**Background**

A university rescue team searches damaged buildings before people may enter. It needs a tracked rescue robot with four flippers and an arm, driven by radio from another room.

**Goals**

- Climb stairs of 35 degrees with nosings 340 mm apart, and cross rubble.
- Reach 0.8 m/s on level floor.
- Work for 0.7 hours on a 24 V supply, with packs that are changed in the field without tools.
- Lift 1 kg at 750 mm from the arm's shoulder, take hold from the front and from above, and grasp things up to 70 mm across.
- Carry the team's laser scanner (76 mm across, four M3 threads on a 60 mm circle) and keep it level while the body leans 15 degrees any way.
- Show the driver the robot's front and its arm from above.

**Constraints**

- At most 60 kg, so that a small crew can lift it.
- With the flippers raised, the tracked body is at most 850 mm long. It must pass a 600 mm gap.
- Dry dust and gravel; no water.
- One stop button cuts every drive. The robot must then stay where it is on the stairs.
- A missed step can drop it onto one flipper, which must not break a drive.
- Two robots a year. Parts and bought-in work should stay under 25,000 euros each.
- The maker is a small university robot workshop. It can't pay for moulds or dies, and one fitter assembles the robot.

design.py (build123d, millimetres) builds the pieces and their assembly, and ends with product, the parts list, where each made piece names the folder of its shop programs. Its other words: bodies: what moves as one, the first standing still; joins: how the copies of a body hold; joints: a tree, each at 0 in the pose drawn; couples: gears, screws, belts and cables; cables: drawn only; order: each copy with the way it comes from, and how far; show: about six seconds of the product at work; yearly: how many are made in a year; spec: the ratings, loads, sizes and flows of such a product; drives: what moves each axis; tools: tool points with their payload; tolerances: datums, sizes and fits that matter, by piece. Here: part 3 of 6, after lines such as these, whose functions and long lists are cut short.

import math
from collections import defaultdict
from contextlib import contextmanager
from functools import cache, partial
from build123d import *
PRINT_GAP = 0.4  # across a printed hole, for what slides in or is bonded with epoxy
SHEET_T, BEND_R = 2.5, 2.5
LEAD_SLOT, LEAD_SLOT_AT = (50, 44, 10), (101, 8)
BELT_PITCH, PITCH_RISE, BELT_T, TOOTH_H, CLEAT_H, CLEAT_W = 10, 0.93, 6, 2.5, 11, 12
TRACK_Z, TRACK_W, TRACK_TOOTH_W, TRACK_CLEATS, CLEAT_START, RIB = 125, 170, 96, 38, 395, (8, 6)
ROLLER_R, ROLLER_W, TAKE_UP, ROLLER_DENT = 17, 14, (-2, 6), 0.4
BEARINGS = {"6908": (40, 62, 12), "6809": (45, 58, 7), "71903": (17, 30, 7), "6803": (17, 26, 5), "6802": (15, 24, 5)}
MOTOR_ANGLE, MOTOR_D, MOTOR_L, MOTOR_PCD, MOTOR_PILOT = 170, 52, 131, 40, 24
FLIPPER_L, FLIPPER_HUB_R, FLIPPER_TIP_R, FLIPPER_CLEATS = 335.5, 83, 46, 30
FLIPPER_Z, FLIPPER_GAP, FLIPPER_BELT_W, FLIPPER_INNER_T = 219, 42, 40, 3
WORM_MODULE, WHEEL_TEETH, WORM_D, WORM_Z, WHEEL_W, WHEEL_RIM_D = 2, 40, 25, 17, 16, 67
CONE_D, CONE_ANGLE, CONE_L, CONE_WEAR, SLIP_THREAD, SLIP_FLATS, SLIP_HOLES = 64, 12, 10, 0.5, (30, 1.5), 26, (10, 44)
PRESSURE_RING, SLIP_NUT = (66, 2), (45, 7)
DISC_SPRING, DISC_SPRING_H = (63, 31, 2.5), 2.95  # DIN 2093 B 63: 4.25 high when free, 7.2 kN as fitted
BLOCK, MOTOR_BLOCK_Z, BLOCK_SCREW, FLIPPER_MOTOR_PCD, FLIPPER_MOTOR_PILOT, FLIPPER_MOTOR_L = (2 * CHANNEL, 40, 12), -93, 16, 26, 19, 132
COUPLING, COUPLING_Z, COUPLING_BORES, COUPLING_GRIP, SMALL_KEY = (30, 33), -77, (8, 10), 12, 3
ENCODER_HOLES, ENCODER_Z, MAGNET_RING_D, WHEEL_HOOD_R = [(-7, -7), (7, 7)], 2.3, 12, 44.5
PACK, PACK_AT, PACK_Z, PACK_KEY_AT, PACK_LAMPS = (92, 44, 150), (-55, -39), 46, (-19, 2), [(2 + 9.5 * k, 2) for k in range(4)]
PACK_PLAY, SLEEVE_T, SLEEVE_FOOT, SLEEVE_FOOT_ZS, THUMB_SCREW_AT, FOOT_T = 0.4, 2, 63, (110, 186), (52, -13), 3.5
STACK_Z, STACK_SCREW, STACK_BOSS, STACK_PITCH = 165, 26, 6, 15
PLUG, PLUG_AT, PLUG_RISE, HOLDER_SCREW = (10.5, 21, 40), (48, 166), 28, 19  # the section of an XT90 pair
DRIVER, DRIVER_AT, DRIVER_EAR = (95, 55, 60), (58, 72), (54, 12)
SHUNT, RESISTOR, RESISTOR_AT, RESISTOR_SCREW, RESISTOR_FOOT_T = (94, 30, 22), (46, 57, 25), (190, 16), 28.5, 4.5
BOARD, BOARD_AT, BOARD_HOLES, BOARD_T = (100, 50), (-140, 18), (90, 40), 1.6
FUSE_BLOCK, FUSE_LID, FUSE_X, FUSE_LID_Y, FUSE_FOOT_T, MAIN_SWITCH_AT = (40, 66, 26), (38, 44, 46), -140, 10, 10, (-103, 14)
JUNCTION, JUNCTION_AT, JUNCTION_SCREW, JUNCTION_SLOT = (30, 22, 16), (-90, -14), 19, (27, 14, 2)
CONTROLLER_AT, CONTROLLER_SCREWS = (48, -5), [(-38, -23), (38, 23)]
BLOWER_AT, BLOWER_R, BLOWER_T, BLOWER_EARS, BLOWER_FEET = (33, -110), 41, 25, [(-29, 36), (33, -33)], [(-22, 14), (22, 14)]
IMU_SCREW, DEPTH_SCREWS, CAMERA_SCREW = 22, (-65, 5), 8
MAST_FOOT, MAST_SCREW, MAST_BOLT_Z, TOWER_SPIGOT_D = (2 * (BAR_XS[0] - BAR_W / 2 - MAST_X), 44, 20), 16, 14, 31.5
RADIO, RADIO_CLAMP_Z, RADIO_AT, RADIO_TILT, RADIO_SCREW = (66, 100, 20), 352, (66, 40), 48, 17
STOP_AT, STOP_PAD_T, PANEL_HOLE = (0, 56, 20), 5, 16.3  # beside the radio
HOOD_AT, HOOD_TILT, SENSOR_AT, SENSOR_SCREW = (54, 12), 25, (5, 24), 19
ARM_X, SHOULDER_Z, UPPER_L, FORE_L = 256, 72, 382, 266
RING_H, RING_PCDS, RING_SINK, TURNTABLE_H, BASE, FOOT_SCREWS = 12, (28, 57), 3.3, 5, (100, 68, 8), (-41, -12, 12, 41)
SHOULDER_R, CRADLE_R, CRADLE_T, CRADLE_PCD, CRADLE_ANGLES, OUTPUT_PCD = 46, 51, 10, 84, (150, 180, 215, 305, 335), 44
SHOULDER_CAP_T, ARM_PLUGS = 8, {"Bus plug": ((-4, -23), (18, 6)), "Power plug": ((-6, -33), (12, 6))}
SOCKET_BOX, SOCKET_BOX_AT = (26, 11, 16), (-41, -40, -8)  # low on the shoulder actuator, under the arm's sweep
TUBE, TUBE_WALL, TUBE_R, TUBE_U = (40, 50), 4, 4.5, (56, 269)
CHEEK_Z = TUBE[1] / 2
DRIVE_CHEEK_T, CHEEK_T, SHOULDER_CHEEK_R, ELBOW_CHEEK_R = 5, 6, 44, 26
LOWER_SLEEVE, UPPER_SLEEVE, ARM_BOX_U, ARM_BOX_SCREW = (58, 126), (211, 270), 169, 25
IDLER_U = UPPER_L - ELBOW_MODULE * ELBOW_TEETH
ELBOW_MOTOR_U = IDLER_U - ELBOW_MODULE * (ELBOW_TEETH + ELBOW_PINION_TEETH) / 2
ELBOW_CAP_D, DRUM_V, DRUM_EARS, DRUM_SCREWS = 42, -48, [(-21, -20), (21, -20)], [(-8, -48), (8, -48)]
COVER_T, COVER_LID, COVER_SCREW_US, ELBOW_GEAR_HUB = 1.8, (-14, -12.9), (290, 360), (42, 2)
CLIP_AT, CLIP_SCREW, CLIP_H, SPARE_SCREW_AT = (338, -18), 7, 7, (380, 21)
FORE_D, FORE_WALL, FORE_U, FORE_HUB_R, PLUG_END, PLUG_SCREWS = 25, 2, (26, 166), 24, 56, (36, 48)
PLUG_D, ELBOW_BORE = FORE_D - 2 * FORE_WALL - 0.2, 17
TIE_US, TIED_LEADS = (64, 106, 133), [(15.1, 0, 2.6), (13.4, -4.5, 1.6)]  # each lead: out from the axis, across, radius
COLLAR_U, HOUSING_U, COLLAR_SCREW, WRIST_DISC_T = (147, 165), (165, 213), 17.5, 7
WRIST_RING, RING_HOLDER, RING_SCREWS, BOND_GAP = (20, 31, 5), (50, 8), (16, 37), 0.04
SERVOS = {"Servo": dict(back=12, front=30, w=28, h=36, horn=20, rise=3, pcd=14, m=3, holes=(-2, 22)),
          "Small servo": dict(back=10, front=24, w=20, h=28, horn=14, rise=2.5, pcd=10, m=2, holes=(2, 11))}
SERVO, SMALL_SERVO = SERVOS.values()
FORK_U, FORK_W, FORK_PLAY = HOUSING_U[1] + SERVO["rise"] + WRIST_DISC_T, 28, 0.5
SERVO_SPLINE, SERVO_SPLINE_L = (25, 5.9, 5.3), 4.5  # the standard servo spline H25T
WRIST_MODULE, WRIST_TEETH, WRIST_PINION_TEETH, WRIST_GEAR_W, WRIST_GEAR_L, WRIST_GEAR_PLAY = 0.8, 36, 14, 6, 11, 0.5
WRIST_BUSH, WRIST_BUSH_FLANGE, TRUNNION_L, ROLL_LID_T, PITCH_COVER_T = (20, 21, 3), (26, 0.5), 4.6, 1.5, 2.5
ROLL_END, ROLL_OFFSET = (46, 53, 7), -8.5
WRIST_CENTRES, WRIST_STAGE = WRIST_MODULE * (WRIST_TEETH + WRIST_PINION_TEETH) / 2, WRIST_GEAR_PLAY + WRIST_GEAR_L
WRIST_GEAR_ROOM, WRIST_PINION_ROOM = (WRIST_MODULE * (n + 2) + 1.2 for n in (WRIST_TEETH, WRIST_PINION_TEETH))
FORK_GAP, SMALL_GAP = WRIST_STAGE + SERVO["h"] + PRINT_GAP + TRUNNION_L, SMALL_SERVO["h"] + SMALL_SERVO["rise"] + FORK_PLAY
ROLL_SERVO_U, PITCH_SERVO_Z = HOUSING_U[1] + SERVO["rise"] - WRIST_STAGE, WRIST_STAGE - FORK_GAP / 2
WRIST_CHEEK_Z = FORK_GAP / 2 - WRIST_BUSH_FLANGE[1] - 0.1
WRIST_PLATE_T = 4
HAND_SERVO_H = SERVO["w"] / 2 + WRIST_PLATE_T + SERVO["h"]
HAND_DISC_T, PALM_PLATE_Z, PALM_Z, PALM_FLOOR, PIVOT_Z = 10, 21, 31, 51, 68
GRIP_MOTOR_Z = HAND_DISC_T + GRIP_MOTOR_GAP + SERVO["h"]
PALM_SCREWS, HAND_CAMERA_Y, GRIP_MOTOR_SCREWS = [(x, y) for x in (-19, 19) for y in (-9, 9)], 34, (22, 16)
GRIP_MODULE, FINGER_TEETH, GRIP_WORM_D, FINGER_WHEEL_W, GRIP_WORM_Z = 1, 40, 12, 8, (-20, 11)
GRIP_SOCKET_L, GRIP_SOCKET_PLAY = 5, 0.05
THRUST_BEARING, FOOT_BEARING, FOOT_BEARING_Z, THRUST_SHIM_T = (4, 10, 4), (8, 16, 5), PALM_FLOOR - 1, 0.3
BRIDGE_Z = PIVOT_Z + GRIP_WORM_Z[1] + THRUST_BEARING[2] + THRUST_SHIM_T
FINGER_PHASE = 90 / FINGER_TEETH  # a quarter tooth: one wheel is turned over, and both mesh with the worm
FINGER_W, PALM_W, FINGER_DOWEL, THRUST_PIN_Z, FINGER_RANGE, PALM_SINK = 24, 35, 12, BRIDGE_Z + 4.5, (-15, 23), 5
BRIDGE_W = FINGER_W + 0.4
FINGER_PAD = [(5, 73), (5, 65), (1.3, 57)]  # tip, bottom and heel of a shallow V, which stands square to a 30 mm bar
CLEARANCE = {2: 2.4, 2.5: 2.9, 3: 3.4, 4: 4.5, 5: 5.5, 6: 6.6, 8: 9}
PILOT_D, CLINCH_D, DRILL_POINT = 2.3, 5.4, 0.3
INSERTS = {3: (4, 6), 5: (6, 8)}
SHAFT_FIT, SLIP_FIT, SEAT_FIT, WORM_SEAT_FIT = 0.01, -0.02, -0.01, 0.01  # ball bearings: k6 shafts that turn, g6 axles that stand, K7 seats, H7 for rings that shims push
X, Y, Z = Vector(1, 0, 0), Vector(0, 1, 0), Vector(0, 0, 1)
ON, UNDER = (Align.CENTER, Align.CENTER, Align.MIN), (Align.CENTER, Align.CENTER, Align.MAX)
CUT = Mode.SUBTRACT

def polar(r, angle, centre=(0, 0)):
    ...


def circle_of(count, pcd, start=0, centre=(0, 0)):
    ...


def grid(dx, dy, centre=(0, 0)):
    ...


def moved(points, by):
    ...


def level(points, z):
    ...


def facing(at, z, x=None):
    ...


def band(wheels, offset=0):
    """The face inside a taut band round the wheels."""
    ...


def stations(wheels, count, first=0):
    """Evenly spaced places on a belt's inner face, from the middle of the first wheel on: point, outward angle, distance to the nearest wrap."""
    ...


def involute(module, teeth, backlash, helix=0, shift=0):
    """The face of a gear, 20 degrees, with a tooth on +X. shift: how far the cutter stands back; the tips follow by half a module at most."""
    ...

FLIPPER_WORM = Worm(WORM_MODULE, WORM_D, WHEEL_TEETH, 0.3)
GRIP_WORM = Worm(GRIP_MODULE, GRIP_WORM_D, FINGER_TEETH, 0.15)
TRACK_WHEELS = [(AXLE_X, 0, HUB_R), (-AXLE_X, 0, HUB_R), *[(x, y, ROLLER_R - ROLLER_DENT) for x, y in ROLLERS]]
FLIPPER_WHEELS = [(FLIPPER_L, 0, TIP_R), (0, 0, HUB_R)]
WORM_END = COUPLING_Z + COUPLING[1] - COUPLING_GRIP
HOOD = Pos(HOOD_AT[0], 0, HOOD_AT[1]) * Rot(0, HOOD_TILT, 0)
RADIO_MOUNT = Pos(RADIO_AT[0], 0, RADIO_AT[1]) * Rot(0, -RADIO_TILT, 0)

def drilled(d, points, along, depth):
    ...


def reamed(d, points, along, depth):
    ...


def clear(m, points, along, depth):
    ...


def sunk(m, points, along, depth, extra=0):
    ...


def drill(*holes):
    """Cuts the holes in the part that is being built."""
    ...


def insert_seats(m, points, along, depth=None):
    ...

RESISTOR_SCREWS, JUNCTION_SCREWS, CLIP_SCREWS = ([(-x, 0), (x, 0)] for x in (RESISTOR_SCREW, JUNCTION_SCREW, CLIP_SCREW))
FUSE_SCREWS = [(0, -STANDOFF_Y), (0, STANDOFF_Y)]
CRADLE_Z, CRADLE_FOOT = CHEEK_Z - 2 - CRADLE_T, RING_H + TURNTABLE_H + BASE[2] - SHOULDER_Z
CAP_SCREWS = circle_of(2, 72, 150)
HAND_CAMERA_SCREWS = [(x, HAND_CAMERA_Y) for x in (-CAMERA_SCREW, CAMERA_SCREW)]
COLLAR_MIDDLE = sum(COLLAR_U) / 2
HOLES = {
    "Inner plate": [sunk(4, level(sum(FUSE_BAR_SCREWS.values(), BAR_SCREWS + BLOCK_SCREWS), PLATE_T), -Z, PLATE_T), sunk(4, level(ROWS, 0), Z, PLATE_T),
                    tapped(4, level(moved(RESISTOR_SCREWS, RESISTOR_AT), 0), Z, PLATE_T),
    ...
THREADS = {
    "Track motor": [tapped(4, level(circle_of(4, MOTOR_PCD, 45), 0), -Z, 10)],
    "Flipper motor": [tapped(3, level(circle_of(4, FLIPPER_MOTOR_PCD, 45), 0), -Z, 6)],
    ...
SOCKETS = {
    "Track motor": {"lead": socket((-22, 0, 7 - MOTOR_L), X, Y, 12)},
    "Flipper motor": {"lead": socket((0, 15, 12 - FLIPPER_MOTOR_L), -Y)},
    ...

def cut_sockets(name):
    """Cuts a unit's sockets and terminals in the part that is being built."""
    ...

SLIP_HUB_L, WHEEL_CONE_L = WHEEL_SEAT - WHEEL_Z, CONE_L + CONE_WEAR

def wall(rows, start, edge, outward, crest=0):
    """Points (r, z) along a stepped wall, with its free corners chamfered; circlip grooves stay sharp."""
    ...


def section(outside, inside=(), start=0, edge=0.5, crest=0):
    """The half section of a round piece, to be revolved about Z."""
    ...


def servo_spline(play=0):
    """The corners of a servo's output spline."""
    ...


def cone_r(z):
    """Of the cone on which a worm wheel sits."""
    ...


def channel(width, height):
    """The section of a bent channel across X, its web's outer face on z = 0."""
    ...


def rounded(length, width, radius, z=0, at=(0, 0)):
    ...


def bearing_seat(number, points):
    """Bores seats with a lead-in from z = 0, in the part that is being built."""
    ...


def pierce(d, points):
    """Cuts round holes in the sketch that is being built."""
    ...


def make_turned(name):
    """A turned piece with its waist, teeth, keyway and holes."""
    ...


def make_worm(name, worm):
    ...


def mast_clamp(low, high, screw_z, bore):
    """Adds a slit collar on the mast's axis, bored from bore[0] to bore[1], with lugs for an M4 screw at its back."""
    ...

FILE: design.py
def make_mast_foot():
    """Screwed to the back of the rear cross member; a bolt passes through it and the mast."""
    with BuildPart() as foot:
        Box(*MAST_FOOT)
        drill(*HOLES["Mast foot"])
    return foot.part


def make_radio_bracket():
    """Also holds the stop button, high at the rear, where a hand reaches it clear of tracks and flippers."""
    _, reach, top = STOP_AT
    with BuildPart() as bracket:
        extrude(Pos(0, 0, top) * band([(0, reach, 15), (0, reach - 26, 6)]), -STOP_PAD_T, dir=Z)
        with BuildSketch(Plane.YZ):
            Polygon((9, -10), (reach - 14, top - 8), (reach - 14, top), (reach - 28, top), (9, 10), align=None)
        extrude(amount=5, both=True)
        drill(drilled(PANEL_HOLE, [STOP_AT], -Z, STOP_PAD_T))
        with BuildSketch(Plane.XZ):
            low, high = ((RADIO_MOUNT * Pos(x, 0, 2)).position for x in (-26, -4))
            Polygon((4, -8), (low.X, low.Z), (high.X, high.Z), (4, 8), align=None)
        extrude(amount=7, both=True)
        with Locations(RADIO_MOUNT * Pos(-15, 0, 0)):
            Box(26, 2 * RADIO_SCREW + 12, 4, align=ON)
        mast_clamp(-10, 10, 0, (-10, 10))
        with Locations(*[RADIO_MOUNT * Pos(-15, y, 0) for y in (-RADIO_SCREW, RADIO_SCREW)]):
            Cylinder(CLEARANCE[3] / 2, 4, align=ON, mode=CUT)
    return bracket.part


def make_mast_head():
    """Caps the mast; the camera hangs under its hood, the gas and sound sensor stands on top."""
    with BuildPart() as head:
        with BuildSketch(Plane.XZ):
            root = (HOOD * Pos(-20, 0, 2)).position
            Polygon((4, -8), (22, -2), (root.X, root.Z), (root.X - 2, SENSOR_AT[1]), (-22, SENSOR_AT[1]), (-22, 14), (-10, 6), align=None)
        extrude(amount=12, both=True)
        with Locations(HOOD):
            Box(52, 36, 4, align=ON)
        with Locations(*[HOOD * Pos(-14, y, -14) * Rot(0, 12, 0) for y in (-16, 16)]):
            Box(5, 4, 32)
        mast_clamp(-22, 8, -15, (-22, 0))
        with Locations(*[HOOD * Pos(4, y, 0) for y in (-CAMERA_SCREW, CAMERA_SCREW)]):
            Cylinder(CLEARANCE[3] / 2, 4, align=ON, mode=CUT)
        drill(drilled(PILOT_D, [(SENSOR_AT[0] + x, 0, SENSOR_AT[1]) for x in (-SENSOR_SCREW, SENSOR_SCREW)], -Z, 9))
    return head.part


# ---------------------------------------------------------------- arm
def make_turntable():
    return make_turned("Turntable")


def make_arm_base():
    with BuildPart() as base:
        with BuildSketch():
            RectangleRounded(*BASE[:2], 5)
        extrude(amount=BASE[2])
        drill(*HOLES["Arm base"])
    return base.part


def make_shoulder_cradle():
    with BuildPart() as cradle:
        with BuildSketch():
            Circle(CRADLE_R)
            Rectangle(2 * CRADLE_R - 1, -CRADLE_FOOT, align=(Align.CENTER, Align.MAX))
            Polygon((0, 0), *[polar(150, a) for a in (140, 220)], (-150, CRADLE_FOOT - 50), (150, CRADLE_FOOT - 50), polar(150, 346), align=None, mode=Mode.INTERSECT)
            with Locations((0, CRADLE_FOOT)):
                Rectangle(200, 20, align=(Align.CENTER, Align.MAX), mode=CUT)
            pierce(70.3, [(0, 0)])
        extrude(amount=CRADLE_T)
        drill(*HOLES["Shoulder cradle"])
    return cradle.part


def shoulder_outline():
    with BuildSketch() as outline:
        Circle(SHOULDER_CHEEK_R)
        RectangleRounded(LOWER_SLEEVE[1] - 3, TUBE[0] + 4, 4, align=(Align.MIN, Align.CENTER))
        fillet(outline.vertices().filter_by(lambda v: 30 < v.X < SHOULDER_CHEEK_R), 12)
    return outline.sketch


def make_drive_cheek():
    with BuildPart() as cheek:
        extrude(shoulder_outline(), DRIVE_CHEEK_T)
        drill(drilled(22.2, [(0, 0, 0)], Z, DRIVE_CHEEK_T), *HOLES["Drive cheek"])
    return cheek.part


def make_idle_cheek():
    with BuildPart() as cheek:
        extrude(shoulder_outline(), CHEEK_T)
        bearing_seat("6802", [(0, 0)])
        drill(drilled(21, [(0, 0, 0)], Z, CHEEK_T), *HOLES["Idle cheek"])
    return cheek.part

def make_shoulder_cap():
    """Covers the drive cheek's screws and holds two sockets, through which the arm is run on the bench."""
    with BuildPart() as cap:
        revolve(section([(2 * SHOULDER_CHEEK_R, SHOULDER_CAP_T)], [(2 * SHOULDER_CHEEK_R - 5, SHOULDER_CAP_T - 3), (18, SHOULDER_CAP_T)], edge=0.8), Axis.Z)
        revolve(section([(13.7, 0), (22, SHOULDER_CAP_T + 1)], [(10, SHOULDER_CAP_T - 1), (16, SHOULDER_CAP_T + 1)], -3), Axis.Z)
        with Locations(*CAP_SCREWS):
            Cylinder(4, SHOULDER_CAP_T - 1, align=ON)
        drill(clear(3, level(CAP_SCREWS, 0), Z, SHOULDER_CAP_T))
        for at, size in ARM_PLUGS.values():
            with Locations((*at, 0)):
                Box(size[0] + PRINT_GAP, size[1] + PRINT_GAP, SHOULDER_CAP_T, align=ON, mode=CUT)
        with Locations(Rot(0, 0, 48) * Pos(SHOULDER_CHEEK_R, 0, 0)):
            Box(10, 16, SHOULDER_CAP_T - 3, align=ON, mode=CUT)
    return cap.part


def make_upper_arm_tube():
    with BuildPart() as tube:
        with BuildSketch(Plane.YZ.offset(TUBE_U[0])):
            RectangleRounded(*TUBE, TUBE_R)
            RectangleRounded(TUBE[0] - 2 * TUBE_WALL, TUBE[1] - 2 * TUBE_WALL, TUBE_R - TUBE_WALL, mode=CUT)
        extrude(amount=TUBE_U[1] - TUBE_U[0])
        drill(*HOLES["Upper arm tube"])
    return tube.part


def make_sleeve(span, depths):
    """Covers the cheeks' screws, and is screwed to the tube through one of its two ribs. depths: at its foot, middle and top."""
    room = (2 * ELBOW_CHEEK_R + 1, 2 * (CHEEK_Z + CHEEK_T) + 5.4)
    middle = sum(span) / 2
    with BuildPart() as sleeve:
        for u, depth in zip((span[0], middle, span[1]), depths):
            with BuildSketch(Plane.YZ.offset(u)):
                RectangleRounded(depth, room[1] + 4 + (u == middle) * 2, 7)
        loft()
        with BuildSketch(Plane.YZ.offset(span[0])):
            RectangleRounded(*room, 4)
            with Locations((room[0] / 2 - 0.1, 0), (-room[0] / 2 - 0.5, 0)):
                Rectangle(room[0] - TUBE[0] - 0.2, 8, mode=CUT)
        extrude(amount=span[1] - span[0], mode=CUT)
        drill(clear(3, [(middle, TUBE[0] / 2, 0)], Y, 20), drilled(6.2, [(middle, TUBE[0] / 2 + 5, 0)], Y, 20))
    return sleeve.part


def make_lower_sleeve():
    return make_sleeve(LOWER_SLEEVE, (59, 63, 64))


def make_upper_sleeve():
    return make_sleeve(UPPER_SLEEVE, (60, 59, 57))


def elbow_cheek(name, port):
    """An elbow cheek with its bearing seat on z = 0, and a port of that diameter on the motor's axis."""
    with BuildPart() as cheek:
        with BuildSketch():
            add(band([(UPPER_L, 0, ELBOW_CHEEK_R), *[(UPPER_SLEEVE[0] + 6, side * (ELBOW_CHEEK_R - 4), 4) for side in (1, -1)]]))
            pierce(port, [(ELBOW_MOTOR_U, 0)])
            pierce(23, [(UPPER_L, 0)])
        extrude(amount=CHEEK_T)
        bearing_seat("6803", [(UPPER_L, 0)])
        drill(*HOLES[name])
    return cheek.part


def make_port_cheek():
    """Its port lets in the elbow pinion and the motor's screws."""
    return elbow_cheek("Port cheek", ELBOW_CAP_D)


def make_motor_cheek():
    return elbow_cheek("Motor cheek", 22.2)


def make_elbow_cap():
    """Snaps into the port on four thin tongues. Their hooks slope both ways, so that a blade in the rim's notch lifts it off."""
    r, t = (ELBOW_CAP_D - PRINT_GAP) / 2, CHEEK_T
    hook, lid = ELBOW_CAP_D / 2 + 0.3, t - 1.5
    with BuildPart() as cap:
        with BuildSketch(Plane.XZ):
            Polygon((r, lid), (r - 1, lid), (r - 1, -2.2), (r - 0.2, -2.2), (hook, -0.7), (hook, -0.45), (r, 0.3), align=None)
        revolve(axis=Axis.Z)
        with BuildSketch(Plane.XY.offset(-3)):
            with PolarLocations(r, 4, 45):
                Rectangle(6, 4)
        extrude(amount=t + 3, mode=Mode.INTERSECT)
        revolve(section([(2 * r, t), (ELBOW_CAP_D + 3, t + 1.8)], [(4, t), (ELBOW_CAP_D - 5, t + 1.8)], lid, 0), Axis.Z)
        with Locations((r, 0, t)):
            Box(4, 7, 1, align=(Align.MIN, Align.CENTER, Align.MIN), mode=CUT)
    return cap.part


def elbow_outline(grow, start, z):
    """The cheeks' outline round the gears, from u = start on."""
    with BuildSketch(Plane.XY.offset(z)) as outline:
        with Locations((UPPER_L, 0)):
            Circle(ELBOW_CHEEK_R + grow)
            Rectangle(UPPER_L - start, 2 * (ELBOW_CHEEK_R + grow), align=(Align.MAX, Align.CENTER))
    return outline.sketch


def make_upper_gear_cover():
    """One half of the elbow gears' grease case. It is screwed to the motor cheek's edge, and its lid passes between the last gear and the forearm hub."""
    start, bottom, (under, top) = UPPER_SLEEVE[1] + PRINT_GAP, -CHEEK_Z - CHEEK_T + 0.2, COVER_LID
    with BuildPart() as cover:
        extrude(elbow_outline(COVER_T, start, bottom), top - bottom)
        with Locations((ELBOW_MOTOR_U, 0, under)):
            Cylinder(17.5, 11.2, align=ON)
            Cylinder(16, 10, align=ON, mode=CUT)
        extrude(elbow_outline(0, start, bottom), 0.2 - CHEEK_Z - bottom, mode=CUT)
        extrude(elbow_outline(0.4, start + 1.5, 0.2 - CHEEK_Z), under + CHEEK_Z - 0.2, mode=CUT)
        drill(drilled(ELBOW_GEAR_HUB[0] + 1, [(UPPER_L, 0, under)], Z, top - under), drilled(13 + PRINT_GAP, [(IDLER_U, 0, under)], Z, top - under),
              clear(3, [(u, ELBOW_CHEEK_R + COVER_T, -CHEEK_Z - CHEEK_T / 2) for u in COVER_SCREW_US], -Y, COVER_T + 0.2))
        split(bisect_by=Plane.ZX.offset(0.1))
    return cover.part


def make_lower_gear_cover():
    upper = make_upper_gear_cover()
    with BuildPart() as cover:
        add(upper)
        mirror(about=Plane.XZ, mode=Mode.REPLACE)
    return cover.part


def make_lead_clip():
    """Holds the wrist's two leads against the inside of the port cheek."""
    with BuildPart() as clip:
        extrude(rounded(2 * CLIP_SCREW + 7, 8, 2), CLIP_H)
        with Locations((0, 0, CLIP_H)):
            Box(8.4, 10, 5.1, align=UNDER, mode=CUT)
        drill(drilled(PILOT_D, level(CLIP_SCREWS, 0), Z, CLIP_H))
    return clip.part


def make_drum_bracket():
    with BuildPart() as bracket:
        with BuildSketch():
            add(band([(*DRUM_EARS[1], 5), (*DRUM_EARS[0], 5), (0, DRUM_V - 4, 13)]))
            pierce(ELBOW_CAP_D + 2, [(0, 0)])
            pierce(CLEARANCE[3], DRUM_EARS + DRUM_SCREWS)
        extrude(amount=3)
    return bracket.part


def make_cable_drum():
    """Takes up the spare length of the elbow motor's lead."""
    with BuildPart() as drum:
        revolve(section([(48, 2.5), (38, 13), (48, 15.5)], [(7, 8), (32, 15.5)]), Axis.Z)
        drill(drilled(PILOT_D, [(u, 0, 0) for u, _ in DRUM_SCREWS], Z, 8))
    return drum.part


def make_elbow_gear():
    return make_turned("Elbow gear")


def make_elbow_idler():
    return make_turned("Elbow idler")


def make_idler_axle():
    """Stands in both cheeks, between its shoulders."""
    return make_turned("Idler axle")


def make_elbow_pinion():
    return make_turned("Elbow pinion")


def make_elbow_shaft():
    return make_turned("Elbow shaft")


def make_elbow_spacer():
    return make_turned("Elbow spacer")


def forearm_hub_outline(end):
    with BuildSketch() as outline:
        Circle(FORE_HUB_R)
        Rectangle(end, FORE_D, align=(Align.MIN, Align.CENTER))
        fillet(outline.vertices().filter_by(lambda v: 0 < v.X < FORE_HUB_R), 7)
    return outline.sketch


def make_forearm_hub():
    with BuildPart() as hub:
        extrude(forearm_hub_outline(FORE_U[0]), FORE_D / 2, both=True)
        with BuildSketch(Plane.YZ.offset(FORE_U[0])):
            Circle(PLUG_D / 2)
        extrude(amount=PLUG_END - FORE_U[0])
        chamfer(hub.edges().group_by(Axis.X)[-1], 0.5)
        drill(reamed(ELBOW_BORE, [(0, 0, FORE_D / 2)], -Z, FORE_D), *HOLES["Forearm hub"])
    return hub.part


def make_forearm_tube():
    with BuildPart() as tube:
        with BuildSketch(Plane.YZ.offset(FORE_U[0])):
            Circle(FORE_D / 2)
            Circle(FORE_D / 2 - FORE_WALL, mode=CUT)
        extrude(amount=FORE_U[1] - FORE_U[0])
        drill(*HOLES["Forearm tube"])
    return tube.part


def make_roll_housing():
    """Its slit collar clamps the forearm tube, and the middle bolt passes through it. It holds the roll servo and its gears; the servo is slid into mesh before its screws are tightened."""
    s, low, high = SERVO, HOUSING_U[0], HOUSING_U[1] - ROLL_LID_T
    with BuildPart() as housing:
        for u, size in ((low, (40, 52, 7)), (low + 14, (44, 54, 7)), (high, ROLL_END)):
            with BuildSketch(Plane.YZ.offset(u)):
                with Locations((0, ROLL_OFFSET)):
                    RectangleRounded(*size)
        loft(ruled=True)
        with BuildSketch(Plane.YZ.offset(COLLAR_U[0])):
            RectangleRounded(2 * COLLAR_SCREW + 10, 32, 1.2)
            Rectangle(2 * COLLAR_SCREW + 10, 1.2, mode=CUT)
        extrude(amount=low - COLLAR_U[0])
        drill(drilled(FORE_D, [(COLLAR_U[0], 0, 0)], X, low - COLLAR_U[0] - 3), drilled(FORE_D + PRINT_GAP, [(low - 3, 0, 0)], X, FORE_U[1] - low + 3 + PRINT_GAP),
              clear(4, [(COLLAR_MIDDLE, v, -16) for v in (-COLLAR_SCREW, 0, COLLAR_SCREW)], Z, 32))
        with Locations((ROLL_SERVO_U, PRINT_GAP / 2, (s["front"] - s["back"]) / 2 - WRIST_CENTRES)):
            Box(2 * s["h"], s["w"] + PRINT_GAP, s["back"] + s["front"] + 0.6, mode=CUT)
        with Locations((ROLL_SERVO_U - 2 * s["h"] / 3, 0, -WRIST_CENTRES - s["back"] - 3)):
            Box(12, 20, 12, mode=CUT)
        drill(insert_seats(3, [(high, v, z) for z, v in grid(*RING_SCREWS)], -X), drilled(WRIST_GEAR_ROOM, [(high, 0, 0)], -X, high - ROLL_SERVO_U))
        screws = [(ROLL_SERVO_U - s["h"] / 2, -s["w"] / 2, x - WRIST_CENTRES) for x in s["holes"]]
        drill(clear(3, screws, -Y, 10), drilled(6.2, [(u, v - 4, z) for u, v, z in screws], -Y, 10))
    return housing.part


def make_roll_lid():
    """Closes the roll housing over its gears, under the ring holder."""
    with BuildPart() as lid:
        with BuildSketch():
            with Locations((-ROLL_OFFSET, 0)):
                RectangleRounded(*ROLL_END, rotation=90)
            pierce(WRIST_BUSH[0] + 0.6, [(0, 0)])
            pierce(CLEARANCE[3], grid(*RING_SCREWS))
        extrude(amount=ROLL_LID_T)
    return lid.part


def make_wrist_gear():
    """Its hub has the holes of a servo's horn. One turns the wrist disc; the other stands on the fork's far leg, and the pitch servo's pinion walks round it."""
    return make_turned("Wrist gear")


def make_wrist_trunnion():
    return make_turned("Wrist trunnion")


def make_ring_holder():
    """Seats the crossed roller ring that carries a roll axis, so that the servo only turns it."""
    return make_turned("Ring holder")


def make_wrist_disc():
    return make_turned("Wrist disc")


def make_wrist_fork():
    """Its legs hold the fully bent wrist clear of the roll housing's corners as the forearm rolls."""
    reach = FORE_L - FORK_U
    with BuildPart() as fork:
        extrude(channel(FORK_GAP + 2 * SHEET_T, reach + FORK_W), FORK_W / 2, both=True)
        with BuildSketch(Plane.XZ):
            SlotCenterToCenter(2 * reach, FORK_W, rotation=90)
        extrude(amount=FORK_GAP, both=True, mode=Mode.INTERSECT)
        horn = circle_of(4, SERVO["pcd"], 45)
        drill(*[clear(3, [(x, side * FORK_GAP / 2, reach + z) for x, z in horn], side * Y, SHEET_T) for side in (-1, 1)], *HOLES["Wrist fork"])
    return fork.part


def make_wrist_body():
    """Joins the wrist's pitch servo and the hand's roll servo; X runs along the hand. Its two cheeks turn in the fork, and the far one is the case of the pitch gears."""
    s, low, room = SERVO, SERVO["w"] / 2, WRIST_PLATE_T - WRIST_CHEEK_Z
    middle, length = (s["front"] - s["back"]) / 2, s["back"] + s["front"]
    with BuildPart() as wrist:
        with BuildSketch(Plane.YZ.offset(low)):
            with Locations((middle, -1.5)):
                RectangleRounded(length + 6.6, s["w"] + 5, 2)
        extrude(amount=HAND_SERVO_H - low)
        with Locations((low, 0, 0)):
            Box(WRIST_PLATE_T, FORK_W, 2 * WRIST_CHEEK_Z, align=(Align.MIN, Align.CENTER, Align.CENTER))
        with BuildSketch(Plane.XY.offset(WRIST_CHEEK_Z)):
            Circle(FORK_W / 2)
            Rectangle(low + WRIST_PLATE_T, FORK_W, align=(Align.MIN, Align.CENTER))
        extrude(amount=-WRIST_PLATE_T)
        with BuildSketch(Plane.XY.offset(-WRIST_CHEEK_Z)):
            Circle(WRIST_GEAR_ROOM / 2 + COVER_T)
            with Locations((-low, 0)):
                RectangleRounded(s["w"] + WRIST_PLATE_T, WRIST_CENTRES + s["back"], 2.5, align=Align.MIN)
        extrude(amount=WRIST_CHEEK_Z + PITCH_SERVO_Z - PRINT_GAP / 2)
        with Locations((0, 0, room)):
            Cylinder(WRIST_GEAR_ROOM / 2, WRIST_STAGE + WRIST_GEAR_W + 1, align=ON, mode=CUT)
            Box(WRIST_PINION_ROOM, length, WRIST_GEAR_L, align=(Align.CENTER, Align.MIN, Align.MIN), mode=CUT)
        with Locations((low + WRIST_PLATE_T, middle, -low)):
            Box(s["h"], length + 0.6, 40, align=(Align.MIN, Align.CENTER, Align.MIN), mode=CUT)
        with BuildSketch(Plane.YZ.offset(HAND_SERVO_H)):
            add(band([(y, z, 4.5) for y, z in ((-10.8, -18.5), (RING_SCREWS[0] / 2, -18.5), (28.8, -13.5), (28.8, 13.5), (RING_SCREWS[0] / 2, 18.5), (-10.8, 18.5))]))
            with Locations((middle, PRINT_GAP / 2)):
                Rectangle(length + 0.6, s["w"] + PRINT_GAP, mode=CUT)
        extrude(amount=-10)
        with Locations((HAND_SERVO_H - 24, -s["back"], 0)):
            Box(12, 10, 20, mode=CUT)
        drill(insert_seats(3, [(HAND_SERVO_H, y, z) for y, z in grid(*RING_SCREWS)], -X), *HOLES["Wrist body"])
        drill(sunk(3, [(low + WRIST_PLATE_T, WRIST_CENTRES - x, PITCH_SERVO_Z + s["h"] / 2) for x in s["holes"]], -X, WRIST_PLATE_T),
              sunk(3, [(HAND_SERVO_H - s["h"] / 2, x, -low - 4) for x in s["holes"]], Z, 4))
    return wrist.part


def make_pitch_cover():
    """Lies over the pitch servo's top and front, and shuts the gear case round it. A lip round the servo's corner carries the case's lid."""
    s, gap, corner = SERVO, PRINT_GAP / 2, 2
    low, front, near = s["w"] / 2, WRIST_CENTRES + s["back"] + gap, PITCH_SERVO_Z + s["h"] + gap
    back, top, half = WRIST_CENTRES - s["front"] - gap, -low - PITCH_COVER_T, near + COVER_T
    with BuildPart() as cover:
        with BuildSketch(Plane.XY.offset(-half)) as side:
            with Locations((top, back)):
                Rectangle(low - gap - top, front + COVER_T - back, align=Align.MIN)
            fillet(side.vertices().group_by(Axis.X)[0].sort_by(Axis.Y)[-1], 4)
        extrude(amount=2 * half)
        with BuildSketch(Plane.XY.offset(PITCH_SERVO_Z)):
            Circle(WRIST_GEAR_ROOM / 2 + COVER_T)
            with Locations((low - gap, 0)):
                Rectangle(low, 2 * front, align=(Align.MIN, Align.CENTER), mode=CUT)
        extrude(amount=COVER_T)
        with Locations((top, back, PITCH_SERVO_Z)):
            Box(PITCH_COVER_T + corner, COVER_T, near - PITCH_SERVO_Z, align=(Align.MIN, Align.MAX, Align.MIN))
        extrude(rounded(2 * s["w"], front - back, corner, -half, (low, (front + back) / 2)), half + near, mode=CUT)
        with Locations((0, front - 8, near)):
            Box(4 * low, 2 * front, COVER_T, align=(Align.CENTER, Align.MAX, Align.MIN), mode=CUT)
        with Locations((0, front - 8, PITCH_SERVO_Z)):
            Box(4 * low, 2 * front, half, align=(Align.CENTER, Align.MAX, Align.MAX), mode=CUT)
        drill(clear(3, [(top, WRIST_CENTRES - x, PITCH_SERVO_Z + s["h"] / 2) for x in s["holes"]], X, PITCH_COVER_T))
    return cover.part


# ---------------------------------------------------------------- gripper
def make_hand_disc():
    return make_turned("Hand disc")


def grip_motor_room():
    """The section of the grip servo's case, with room round it."""
    s = SERVO
    return rounded(s["w"] + 0.6, s["back"] + s["front"] + 0.6, 2.5, at=(0, (s["front"] - s["back"]) / 2))


def make_hand_neck():
    """Stands round the grip servo's foot, with an arch where its plug goes in."""
    height = PALM_PLATE_Z - HAND_DISC_T
    with BuildPart() as neck:
        extrude(rounded(46, 38, 9), height)
        extrude(grip_motor_room(), height, mode=CUT)
        Box(14, 30, height - 1.8, align=(Align.CENTER, Align.MAX, Align.MIN), mode=CUT)
        drill(clear(3, level(PALM_SCREWS, 0), Z, height))
    return neck.part


def make_palm_plate():
    room = grip_motor_room()
    with BuildPart() as plate:
        with BuildSketch():
            add(band([(-19, -15, 5), (19, -15, 5), (19, 15, 5), (14, HAND_CAMERA_Y - 1, 7), (-14, HAND_CAMERA_Y - 1, 7), (-19, 15, 5)]))
            add(room, mode=CUT)
        extrude(amount=PALM_Z - PALM_PLATE_Z)
        drill(*HOLES["Palm plate"])
    return plate.part


def make_palm():
    """Carries the grip servo, the camera, both finger pivots, the worm's lower thrust bearing and the screw of the thrust bridge."""
    x, seat = GRIP_WORM.centres, FOOT_BEARING[1] + 0.2
    with BuildPart() as palm:
        with BuildSketch(Plane.XZ):
            add(band([(22, PALM_Z + 2, 2), (x, PIVOT_Z, 9), (0, THRUST_PIN_Z, 8), (-x, PIVOT_Z, 9), (-22, PALM_Z + 2, 2)]))
            pierce(5.25, [(-x, PIVOT_Z), (x, PIVOT_Z)])
            with Locations((0, PIVOT_Z - 5)):
                RectangleRounded(24, 19, 5, mode=CUT)
        extrude(amount=PALM_W / 2, both=True)
        extrude(rounded(SERVO["w"] + 6, HAND_CAMERA_Y, 4, PALM_Z, (0, HAND_CAMERA_Y / 2 + 5)), PALM_FLOOR - PALM_Z)
        with Locations((0, 0, PALM_FLOOR)):
            Box(100, FINGER_W + 0.8, 60, align=ON, mode=CUT)
        extrude(grip_motor_room(), GRIP_MOTOR_Z, mode=CUT)
        drill(drilled(GRIP_WORM.wheel_d + 4.4, [(side * x, -FINGER_WHEEL_W / 2 - 0.8, PIVOT_Z) for side in (-1, 1)], Y, FINGER_WHEEL_W + 1.6),
              drilled(FOOT_BEARING[0] + 0.6, [(0, 0, GRIP_MOTOR_Z)], Z, 5), drilled(seat, [(0, 0, FOOT_BEARING_Z)], Z, 5), clear(2, level(grid(*GRIP_MOTOR_SCREWS), GRIP_MOTOR_Z), Z, 5),
              clear(3, level(PALM_SCREWS + HAND_CAMERA_SCREWS, PALM_Z), Z, PALM_FLOOR - PALM_Z), drilled(6.2, level(PALM_SCREWS, PALM_FLOOR), -Z, PALM_SINK), *HOLES["Palm"])
    return palm.part


def make_grip_worm():
    """Its socket slides on the servo's spline, with room at both ends: the servo gives it torque only, and its thrust goes to the two bearings."""
    blank = make_worm("Grip worm", GRIP_WORM)
    with BuildPart() as worm:
        add(blank)
        with BuildSketch(Plane.XY.offset(GRIP_WORM_Z[0])):
            Polygon(*servo_spline(GRIP_SOCKET_PLAY), align=None)
        extrude(amount=GRIP_SOCKET_L, mode=CUT)
    return worm.part


def make_thrust_bridge():
    """Centres the worm's upper thrust bearing, and leads the grip's reaction into a screw that fits reamed holes in it and in the palm. The shim is picked to leave no end play."""
    with BuildPart() as bridge:
        with BuildSketch(Plane.XZ):
            Circle(6.5)
            Rectangle(13, THRUST_PIN_Z - BRIDGE_Z + 1.3, align=(Align.CENTER, Align.MAX))
        extrude(amount=BRIDGE_W / 2, both=True)
        drill(drilled(THRUST_BEARING[1] + 0.2, [(0, 0, BRIDGE_Z - THRUST_PIN_Z)], -Z, 2), *HOLES["Thrust bridge"])
    return bridge.part


def blade(grow, start):
    """The side of a finger's curved blade; X points away from the other finger, Y to the tip."""
    tip, bottom, heel = moved(FINGER_PAD, (-grow, 0))
    with BuildSketch() as sketch:
        with BuildLine():
            outer = ThreePointArc((26 + grow, start), (24 + grow, 48), (13 + grow, 74 + grow))
            Polyline(outer @ 1, (tip[0], tip[1] + grow), bottom, heel, (heel[0], heel[1] - 3 - grow / 2), (14 - grow, 46 - grow / 2))
            inner = ThreePointArc((14 - grow, 46 - grow / 2), (16.5 - grow, 31), (16 - grow, start))
            Line(inner @ 1, outer @ 0)
        make_face()
    return sketch.sketch


@cache
def make_finger():
    with BuildPart() as finger:
        with BuildSketch():
            add(blade(0, 15))
            Polygon((0, -10), (11, -14), (13, -30), (20, -30), (26, -6), (26, 15), (16, 15), (0, 10), align=None)
            Circle(10.5)
            pierce(5.25, [(0, 0)])
            pierce(3.3, [(FINGER_DOWEL, 0)])
        extrude(amount=FINGER_W / 2, both=True)
        Cylinder(GRIP_WORM.wheel_d / 2 + 2, FINGER_WHEEL_W + PRINT_GAP, mode=CUT)
        with Locations((-5, 0, 0)):
            Box(10, 40, FINGER_WHEEL_W + PRINT_GAP, mode=CUT)
    return finger.part


# ---------------------------------------------------------------- standard parts
CAP_HEADS = {2: (3.8, 1.5), 3: (5.5, 2.5), 4: (7, 3), 5: (8.5, 4)}
BUTTON_HEADS = {3: (5.7, 2), 4: (7.6, 2.5), 5: (9.5, 3), 6: (10.5, 4), 8: (14, 5)}


def socket_head(profile, key, depth):
    """A screw from its half section, with a hexagon socket in its top."""
    with BuildPart() as screw:
        with BuildSketch(Plane.XZ):
            Polygon(*profile, align=None)
        revolve(axis=Axis.Z)
        with BuildSketch(Plane.XY.offset(profile[-1][1])):
            RegularPolygon(key / 2, 6, major_radius=False)
        extrude(amount=-depth, mode=CUT)
    return screw.part


def shank(m, length):
    return [(0, -length), (0.39 * m, -length), (m / 2, 0.12 * m - length)]


def make_cap_screw(m, length):
    head, key = CAP_HEADS[m]
    return socket_head([*shank(m, length), (m / 2, 0), (head / 2, 0), (head / 2, 0.9 * m), (0.45 * head, m), (0, m)], key, 0.55 * m)


def make_button_screw(m, length):
    head, key = BUTTON_HEADS[m]
    return socket_head([*shank(m, length), (m / 2, 0), (head / 2, 0), (head / 2, 0.08 * m), (0.45 * head, 0.22 * m), (0.3 * head, 0.46 * m), (0.2 * head + 0.3, 0.55 * m), (0, 0.55 * m)], key, 0.33 * m)


def make_flat_screw(m, length):
    return socket_head([*shank(m, length), (m / 2, -0.62 * m), (1.12 * m, 0), (0, 0)], BUTTON_HEADS[m][1], 0.44 * m)


def make_set_screw(m, length):
    return socket_head([*shank(m, length), (m / 2, 0), (0, 0)], m / 2, 0.39 * m)


def make_tapping_screw(length):
    return socket_head([(0, -length), (0.3, -length), (1.45, 2.3 - length), (1.45, 0), (2.75, 0), (2.75, 1.4), (1.8, 2.4), (0, 2.4)], 2, 1.3)


def make_shoulder_screw(m, thread, d, length, head, height):
    """The shoulder bears on z = 0."""
    return socket_head([*shank(m, thread), (m / 2, 0), (d / 2 - 0.02, 0), (d / 2 - 0.02, length), (head / 2, length), (head / 2, length + height), (0, length + height)], d / 2, 0.7 * height)


def make_hex_screw(m, length, flats, height):
    with BuildPart() as screw:
        with BuildSketch(Plane.XZ):
            Polygon(*shank(m, length), (m / 2, 0), (0, 0), align=None)
        revolve(axis=Axis.Z)
        with BuildSketch():
            RegularPolygon(flats / 2, 6, major_radius=False)
        extrude(amount=height)
    return screw.part


def make_thumb_screw():
    with BuildPart() as screw:
        revolve(section([(5, 0), (20, 4)], start=-10), Axis.Z)
        with PolarLocations(10, 24):
            Cylinder(0.6, 4, align=ON, mode=CUT)
    return screw.part


def make_nut(m, flats, height, collar=0):
    with BuildPart() as nut:
        with BuildSketch():
            RegularPolygon(flats / 2, 6, major_radius=False)
        extrude(amount=height)
        if collar:
            Cylinder(flats / 2 - 0.2, height + collar, align=ON)
        Cylinder(m / 2, height + collar, align=ON, mode=CUT)
    return nut.part


def make_standoff(m, flats, height, stud):
    with BuildPart() as standoff:
        with BuildSketch():
            RegularPolygon(flats / 2, 6, major_radius=False)
        extrude(amount=height)
        Cylinder(m / 2, stud, align=UNDER)
        drill(drilled(m, [(0, 0, height)], -Z, min(height - 1, 10)))
    return standoff.part


def make_round(outside, inside=(), start=0, edge=0):
    with BuildPart() as piece:
        revolve(section(outside, inside, start, edge), Axis.Z)
    return piece.part


def make_insert(m):
    d, length = INSERTS[m]
    return make_round([(d, 0)], [(m, 0)], -length)


def make_inner_ring(number):
    bore, outside, width = BEARINGS[number]
    return make_round([(bore + 0.32 * (outside - bore), width)], [(bore, width)], edge=0.3)


def make_outer_ring(number):
    bore, outside, width = BEARINGS[number]
    return make_round([(outside, width)], [(bore + 0.36 * (outside - bore), width)], edge=0.3)


def make_circlip(groove, thickness, width):
    with BuildPart() as clip:
        with BuildSketch():
            Circle(groove / 2 + width)
            Circle(groove / 2, mode=CUT)
            Rectangle(groove, 2, align=(Align.MIN, Align.CENTER), mode=CUT)
            pierce(width / 2, [polar(groove / 2 + 0.6 * width, a) for a in (-13, 13)])
        extrude(amount=thickness)
    return clip.part


def make_disc_spring():
    outside, inside, thickness = DISC_SPRING
    with BuildPart() as spring:
        with BuildSketch(Plane.XZ):
            Polygon((outside / 2, 0), (outside / 2, thickness), (inside / 2, DISC_SPRING_H), (inside / 2, DISC_SPRING_H - thickness), align=None)
        revolve(axis=Axis.Z)
    return spring.part


def make_slip_nut():
    d, height = SLIP_NUT
    with BuildPart() as nut:
        revolve(section([SLIP_NUT], [(SLIP_THREAD[0], height)], edge=0.3), Axis.Z)
        with PolarLocations(d / 2, 4):
            Box(4, 5, height, align=ON, mode=CUT)
    return nut.part


# ---------------------------------------------------------------- bought units
def make_belt(wheels, width, cleats, first, tooth_w, rib=None):
    """A T10 belt under a bonded, cleated cover."""
    stand = (Align.CENTER, Align.MIN)
    with BuildPart() as belt:
        with BuildSketch():
            add(band(wheels, BELT_T))
            with Locations(*[Pos(*polar(BELT_T - 1.5, angle, at)) * Rot(0, 0, angle - 90) for at, angle, _ in stations(wheels, cleats, first)]):
                Trapezoid(CLEAT_W + 0.5, CLEAT_H + 1.5, 81, align=stand)
            add(band(wheels), mode=CUT)
        extrude(amount=width / 2, both=True)
        with BuildSketch():
            pulleys = [w for w in wheels if w[2] > ROLLER_R]
            free = [(at, angle) for at, angle, _ in stations(wheels, 0) if all(math.dist(at, w[:2]) > w[2] + 4 for w in pulleys)]
            with Locations(*[Pos(*polar(0.5, angle, at)) * Rot(0, 0, angle + 90) for at, angle in free]):
                Trapezoid(5.7, TOOTH_H + 0.5, 70, align=stand)
        extrude(amount=tooth_w / 2, both=True)
        if rib:
            extrude(band(wheels, 1) - band(wheels, -rib[1]), rib[0] / 2, both=True)
    return belt.part


def make_track():
    return make_belt(TRACK_WHEELS, TRACK_W, TRACK_CLEATS, CLEAT_START, TRACK_TOOTH_W, RIB)


def make_flipper_belt():
    return make_belt(FLIPPER_WHEELS, FLIPPER_BELT_W, FLIPPER_CLEATS, 0, FLIPPER_BELT_W)


def make_flipper_worm():
    blank = make_worm("Flipper worm", FLIPPER_WORM)
    with BuildPart() as worm:
        add(blank)
        shaft_key(COUPLING_BORES[1], SMALL_KEY, WORM_END + 1, WORM_END + COUPLING_GRIP - 1)
    return worm.part


def bore_section(d, length):
    """The half section of a bore with its lead-ins."""
    with BuildSketch(Plane.XZ) as sketch:
        Polygon((0, 0), *wall([(d, length)], 0, 0.4, -1), (0, length), align=None)
    return sketch.sketch


def make_worm_wheel():
    with BuildPart() as wheel:
        loft(FLIPPER_WORM.wheel_faces(WHEEL_W))
        Cone(cone_r(0), cone_r(WHEEL_W), WHEEL_W, align=ON, mode=CUT)
        drill(drilled(WHEEL_RIM_D, [(0, 0, WHEEL_W)], -Z, WHEEL_W - WHEEL_CONE_L))
    return wheel.part


def make_finger_wheel():
    with BuildPart() as wheel:
        loft(GRIP_WORM.wheel_faces(FINGER_WHEEL_W))
        revolve(bore_section(5, FINGER_WHEEL_W), Axis.Z, mode=CUT)
        drill(reamed(2.98, [(*polar(FINGER_DOWEL, FINGER_PHASE), FINGER_WHEEL_W)], -Z, FINGER_WHEEL_W))
    return wheel.part


def make_coupling():
    d, length = COUPLING
    with BuildPart() as coupling:
        revolve(section([(d, COUPLING_GRIP + 1), (d - 1, length - COUPLING_GRIP - 1), (d, length)]), Axis.Z)
        for bore, z in zip(COUPLING_BORES, (0, length - COUPLING_GRIP)):
            with Locations((0, 0, z)):
                Cylinder(bore / 2, COUPLING_GRIP, align=ON, mode=CUT)
                Box(bore / 2 + 1.4, SMALL_KEY, COUPLING_GRIP, align=(Align.MIN, Align.CENTER, Align.MIN), mode=CUT)
        drill(*THREADS["Worm coupling"])
    return coupling.part


def make_motor(name, rows, start, shaft):
    """A gearmotor's case behind its face on z = 0, with its pilot, the bore for its shaft and its socket."""
    with BuildPart() as case:
        revolve(section(rows, start=start, edge=0.8), Axis.Z)
        drill(drilled(shaft + 0.1, [(0, 0, rows[-1][1])], -Z, rows[-1][1] + 8), *THREADS[name])
        cut_sockets(name)
    return case.part


def shaft_key(d, width, low, high):
    """Adds the key of a bought shaft."""
    with Locations((d / 2 - 1, 0, low)):
        Box(1 + 0.375 * width, width, high - low, align=(Align.MIN, Align.CENTER, Align.MIN))


def make_motor_shaft(d, length, key, collar=None):
    """key: width, from z, to z; collar: from z, to z."""
    with BuildPart() as shaft:
        revolve(section([(d - 0.02, length)], start=-7.9, edge=0.3), Axis.Z)
        shaft_key(d, *key)
        if collar:
            revolve(section([(d + 3, collar[1])], start=collar[0], edge=0), Axis.Z)
    return shaft.part


def make_track_motor():
    """From its end: encoder, brake, motor, gearhead."""
    return make_motor("Track motor", [(44, 14 - MOTOR_L), (MOTOR_D - 2, 34 - MOTOR_L), (MOTOR_D, -46), (MOTOR_D - 3, -42), (MOTOR_D, 0), (MOTOR_PILOT - 0.02, 3)], -MOTOR_L, 12)


def make_flipper_motor():
    """From its end: encoder and brake, motor, gearhead."""
    return make_motor("Flipper motor", [(30, 26 - FLIPPER_MOTOR_L), (32, -48), (30, -46), (32, 0), (FLIPPER_MOTOR_PILOT - 0.04, 2)], -FLIPPER_MOTOR_L, COUPLING_BORES[0])


def make_elbow_motor():
    return make_motor("Elbow motor", [(36, -88), (40, -52), (42, 0), (22, 2)], -100, 10)


def make_grip_motor():
    """A bus servo in the wrist servos' case, geared for speed and run through many turns."""
    s = SERVO
    with BuildPart() as case:
        extrude(rounded(s["w"], s["back"] + s["front"], 2.5, at=(0, (s["front"] - s["back"]) / 2)), -s["h"])
        drill(drilled(10.1, [(0, 0, 0)], -Z, 6.1), *THREADS["Grip motor"])
        cut_sockets("Grip motor")
    return case.part


def make_grip_motor_shaft():
    with BuildPart() as shaft:
        Cylinder(5, 6, align=UNDER)
        with BuildSketch():
            Polygon(*servo_spline(), align=None)
        extrude(amount=SERVO_SPLINE_L)
    return shaft.part


def make_base_actuator():
    return make_motor("Base actuator", [(60, -36), (66, 0), (43.8, 2)], -60, 12)


def make_roller_ring_outer():
    """RU42: six holes in each ring."""
    with BuildPart() as ring:
        revolve(section([(70, RING_H)], [(41, RING_H)]), Axis.Z)
        holes = level(circle_of(6, RING_PCDS[1]), RING_H)
        drill(clear(3, holes, -Z, RING_H), drilled(6.5, holes, -Z, RING_SINK))
    return ring.part


def make_roller_ring_inner():
    with BuildPart() as ring:
        revolve(section([(40.9, RING_H)], [(20, RING_H)]), Axis.Z)
        drill(*THREADS["Roller ring inner"])
    return ring.part


def make_shoulder_actuator():
    """The arm's lead leaves it on the axis, through the idle cheek's bearing, where no angle of the arm reaches it."""
    with BuildPart() as case:
        revolve(section([(15 + SLIP_FIT, -CHEEK_Z), (19, 2 - CHEEK_Z), (2 * SHOULDER_R, CRADLE_Z), (70, CHEEK_Z - 2)], start=-CHEEK_Z - BEARINGS["6802"][2], edge=0.5), Axis.Z)
        with Locations(SOCKET_BOX_AT):
            Box(*SOCKET_BOX, align=(Align.MIN, Align.CENTER, Align.CENTER))
        drill(drilled(58.1, [(0, 0, CHEEK_Z - 2)], -Z, 8), *THREADS["Shoulder actuator"])
        cut_sockets("Shoulder actuator")
    return case.part


def make_shoulder_output():
    with BuildPart() as flange:
        revolve(section([(58, CHEEK_Z), (22, CHEEK_Z + DRIVE_CHEEK_T)], [(14, CHEEK_Z + DRIVE_CHEEK_T)], CHEEK_Z - 9.9), Axis.Z)
        drill(*THREADS["Shoulder output"])
    return flange.part


def make_servo(name):
    s = SERVOS[name]
    with BuildPart() as case:
        extrude(rounded(s["back"] + s["front"], s["w"], 2.5, at=((s["front"] - s["back"]) / 2, 0)), -s["h"])
        drill(drilled(s["horn"] + 0.1, [(0, 0, 0)], -Z, 6.1), *THREADS[name])
        cut_sockets(name)
    return case.part

def make_horn(name):
    s = SERVOS[name]
    with BuildPart() as horn:
        revolve(section([(s["horn"], s["rise"])], start=-6, edge=0.3), Axis.Z)
        drill(*THREADS[f"{name} horn"])
    return horn.part


def make_servo_pinion():
    top = WRIST_GEAR_PLAY + WRIST_GEAR_W
    with BuildPart() as pinion:
        extrude(Pos(0, 0, WRIST_GEAR_PLAY) * involute(WRIST_MODULE, WRIST_PINION_TEETH, 0.06), WRIST_GEAR_W, dir=Z)
        revolve(section([(SERVO["horn"], -0.1), (8, 1)], start=-6, edge=0), Axis.Z)
        drill(drilled(5.7, [(0, 0, top)], -Z, 1))
    return pinion.part


def make_box(name, size, radius, holes=(), ears=None, fins=0, z=0):
    """A cased unit standing on z. ears: length, width, thickness and place of its foot."""
    length, width, height = size
    with BuildPart() as box:
        extrude(rounded(length, width, radius, z), height)
        chamfer(box.edges().group_by(Axis.Z)[-1], min(radius / 2, 1.5))
        if ears:
            extrude(rounded(ears[0], ears[1], 3, z, ears[3]), ears[2])
        if fins:
            with Locations((0, 0, z + height)), GridLocations(0, (width - 10) / fins, 1, fins):
                Box(length - 22, 2, 3, align=UNDER, mode=CUT)
        drill(*holes, *THREADS.get(name, []))
        cut_sockets(name)
    return box.part


def make_plug(name):
    length, width = ARM_PLUGS[name][1]
    with BuildPart() as plug:
        Box(length, width, 8, align=ON)
        with Locations((0, 0, 8)):
            Box(length - 3, width - 2.5, 2, align=UNDER, mode=CUT)
    return plug.part


def make_pack():
    """Its end shows in the side window, with a finger recess, the key of the charge gauge and four lamps."""
    body, face = make_box("Battery pack", PACK, 4), PACK[2]
    with BuildPart() as pack:
        add(body)
        with BuildSketch(Plane.XY.offset(face)):
            with Locations(PACK_KEY_AT):
                Circle(7)
                Circle(5.5, mode=CUT)
            with Locations(*PACK_LAMPS):
                SlotOverall(6, 2.5, rotation=90)
            with Locations((10 - PACK[0] / 2, PACK_KEY_AT[1])):
                RectangleRounded(13, 26, 2)
        extrude(amount=-1.5, mode=CUT)
    return pack.part


def make_pack_plug():
    """Both halves, mated; the groove is where they part."""
    body = make_box("Pack plug", PLUG, 1)
    with BuildPart() as plug:
        add(body)
        extrude(rounded(PLUG[0] + 2, PLUG[1] + 2, 1, PLUG[2] / 2) - rounded(PLUG[0] - 1, PLUG[1] - 1, 1, PLUG[2] / 2), 0.6, mode=CUT)
    return plug.part


def make_track_driver():
    reach, back = DRIVER_EAR
    return make_box("Track driver", DRIVER, 3, [clear(4, [(x, back, 0) for x in (-reach, reach)], Z, FOOT_T)], (2 * reach + 12, 14, FOOT_T, (0, back)), fins=7)


def make_flipper_driver():
    body = make_box("Flipper driver", (66, 40, 10), 2, fins=6, z=STACK_PITCH - 10)
    feet = [(x, 0, 0) for x in (-STACK_SCREW, STACK_SCREW)]
    with BuildPart() as driver:
        add(body)
        with Locations(*feet):
            Cylinder(4, STACK_PITCH - 10, align=ON)
        drill(clear(3, feet, Z, STACK_PITCH))
    return driver.part


def make_plate_unit(name, size):
    """The battery switch or the contactor, with a foot for two screws."""
    span = BOARD_HOLES[1] / 2
    return make_box(name, size, 3, [clear(3, [(0, y, 0) for y in (-span, span)], Z, 4)], (14, 2 * span + 9, 4, (0, 0)))


def make_fuse_block():
    """Stands on a cross member, above the inner plates, with its sockets fore and aft and its terminals' screws on top. Its lid reaches up through the deck."""
    body = make_box("Fuse block", FUSE_BLOCK, 2)
    length, width, top = FUSE_LID
    lid, seam = (0, FUSE_LID_Y), top - 7
    clamps = [(s["at"][0] + 4 * s["way"].X, s["at"][1], FUSE_BLOCK[2]) for s in SOCKETS["Fuse block"].values() if s["along"] is None]
    with BuildPart() as block:
        add(body)
        extrude(rounded(length, width, 3, FUSE_BLOCK[2], lid), top - FUSE_BLOCK[2])
        chamfer(block.edges().group_by(Axis.Z)[-1], 1.5)
        extrude(rounded(length + 2, width + 2, 3, seam, lid) - rounded(length - 1.5, width - 1.5, 3, seam, lid), 0.6, mode=CUT)
        drill(clear(4, level(FUSE_SCREWS, 0), Z, FUSE_FOOT_T), drilled(8, level(FUSE_SCREWS, FUSE_FOOT_T), Z, top), drilled(5, clamps, -Z, 2))
    return block.part


def make_brake_resistor():
    """Its base lies on the right inner plate, with heat paste."""
    return make_box("Brake resistor", RESISTOR, 3, [clear(4, level(RESISTOR_SCREWS, 0), Z, RESISTOR_FOOT_T)], (2 * RESISTOR_SCREW + 10, RESISTOR[1] - 8, RESISTOR_FOOT_T, (0, 0)))


def make_panel_switch(name, head):
    """For a 16 mm hole; head: the rows above the panel."""
    with BuildPart() as switch:
        revolve(section([(14, -14), (16, 0), *head], start=SOCKETS[name]["lead"]["at"][2], edge=0.8), Axis.Z)
        cut_sockets(name)
    return switch.part


def make_encoder():
    with BuildPart() as module:
        extrude(rounded(19, 19, 2), 1.6)
        Box(5, 5, 2.8, align=ON)
        drill(clear(2, level(ENCODER_HOLES, 0), Z, 1.6))
    return module.part


def make_controller():
    return make_box("Controller", (66, 54, 14), 3, [clear(3, level(CONTROLLER_SCREWS, 0), Z, 3)], (86, 56, 2.5, (0, 0)), fins=5)


def make_arm_junction():
    return make_box("Arm junction", JUNCTION, 3, [clear(3, level(JUNCTION_SCREWS, 0), Z, 3)], (2 * JUNCTION_SCREW + 8, 10, 3, (0, 0)))


def make_gas_sensor():
    holes = [clear(3, [(x, 0, 0) for x in (-SENSOR_SCREW, SENSOR_SCREW)], Z, 3), drilled(8, [(x, -12, 13) for x in (-5, 5)], Y, 2)]
    return make_box("Gas and sound sensor", (30, 24, 24), 6, holes, (2 * SENSOR_SCREW + 8, 10, 3, (0, 0)))


def make_arm_driver():
    holes = [(x, 0, 22) for x in (-ARM_BOX_SCREW, ARM_BOX_SCREW)]
    return make_box("Arm driver", (70, 40, 22), 7, [clear(3, holes, -Z, 22), drilled(6, holes, -Z, 5), drilled(30, [(-4, 0, 22)], -Z, 1.5)])


def make_camera():
    body = make_box("Camera", (22, 26, 26), 2, z=-26)
    with BuildPart() as camera:
        add(body)
        with Locations(facing((11, 0, -13), X)):
            Cylinder(7, 8, align=ON)
        drill(drilled(10, [(19, 0, -13)], -X, 1.5))
    return camera.part


def make_depth_camera():
    return make_box("Depth camera", (18, 160, 16), 5, [drilled(8, [(9, y, 7.5) for y in (-45, -20, 20, 45)], -X, 1)])


def make_blower():
    """Stands on z = 0 with its outlet toward +X; its back is on y = 0."""
    with BuildPart() as case:
        with BuildSketch(Plane.XZ):
            with Locations((0, BLOWER_R)):
                Circle(BLOWER_R)
                Rectangle(BLOWER_R + 1, BLOWER_R - 0.5, align=(Align.MIN, Align.MIN))
        extrude(amount=BLOWER_T)
        ears = moved(BLOWER_EARS, (0, BLOWER_R))
        with BuildSketch(Plane.XZ):
            for x, z in ears:
                add(band([(x, z, 5), (0.7 * x, BLOWER_R + 0.7 * (z - BLOWER_R), 5)]))
        extrude(amount=3)
        with Locations((BLOWER_R + 1, -BLOWER_T / 2, 1.5 * BLOWER_R + 3)):
            Box(30, BLOWER_T - 4, 28, mode=CUT)
        with Locations((0, -BLOWER_T, BLOWER_R / 2 - 4)):
            Box(5, 4, BLOWER_R - 6, mode=CUT)
        drill(drilled(37, [(0, -BLOWER_T, BLOWER_R)], Y, BLOWER_T - 2), clear(3, [(x, 0, z) for x, z in ears], -Y, 3))
    return case.part


def make_scanner():
    with BuildPart() as base:
        revolve(section([(76, 20)], edge=1.5), Axis.Z)
        drill(drilled(30.1, [(0, 0, 20)], -Z, 6), *THREADS["Scanner"])
        cut_sockets("Scanner")
    return base.part


def make_scanner_head():
    with BuildPart() as head:
        with Locations((0, 0, 21)):
            Cone(37, 35, 24, align=ON)
        fillet(head.edges().group_by(Axis.Z)[-1], 9)
        revolve(section([(30, 22)], start=14.1, edge=0), Axis.Z)
        with BuildSketch(facing(Vector(*polar(31, 215), 31), Vector(*polar(1, 215)), Vector(*polar(1, 305)))):
            SlotOverall(34, 8)
        extrude(amount=8, mode=CUT)
    return head.part


def make_tiny_screw():
    return socket_head([*shank(2, 6), (1, 0), (1.9, 0), (1.9, 0.8), (1.3, 1.4), (0, 1.4)], 1.3, 0.9)


def make_edge_trim(thickness):
    """Lines a cable slot in a plate that stands on z = 0."""
    length, width, radius = LEAD_SLOT
    with BuildPart() as trim:
        extrude(rounded(length + 3, width + 3, radius + 1.5, -1.2), thickness + 2.4)
        extrude(rounded(length + 5, width + 5, radius + 2.5) - rounded(*LEAD_SLOT), thickness, mode=CUT)
        extrude(rounded(length - 2, width - 2, radius - 1, -1.2), thickness + 2.4, mode=CUT)
    return trim.part


def make_cable_tie(tail=0):
    """Holds the wrist's two leads on the forearm tube."""
    bundle = [TIED_LEADS[0], (0, 0, FORE_D / 2), TIED_LEADS[1]]
    with BuildPart() as tie:
        with BuildSketch():
            add(band(bundle, 1.2))
            with Locations((0, FORE_D / 2 + 2)):
                Rectangle(5, 5)
                if tail:
                    Rectangle(1.2, tail, rotation=-20, align=(Align.CENTER, Align.MIN))
            add(band(bundle), mode=CUT)
        extrude(amount=3.6)
    return tie.part
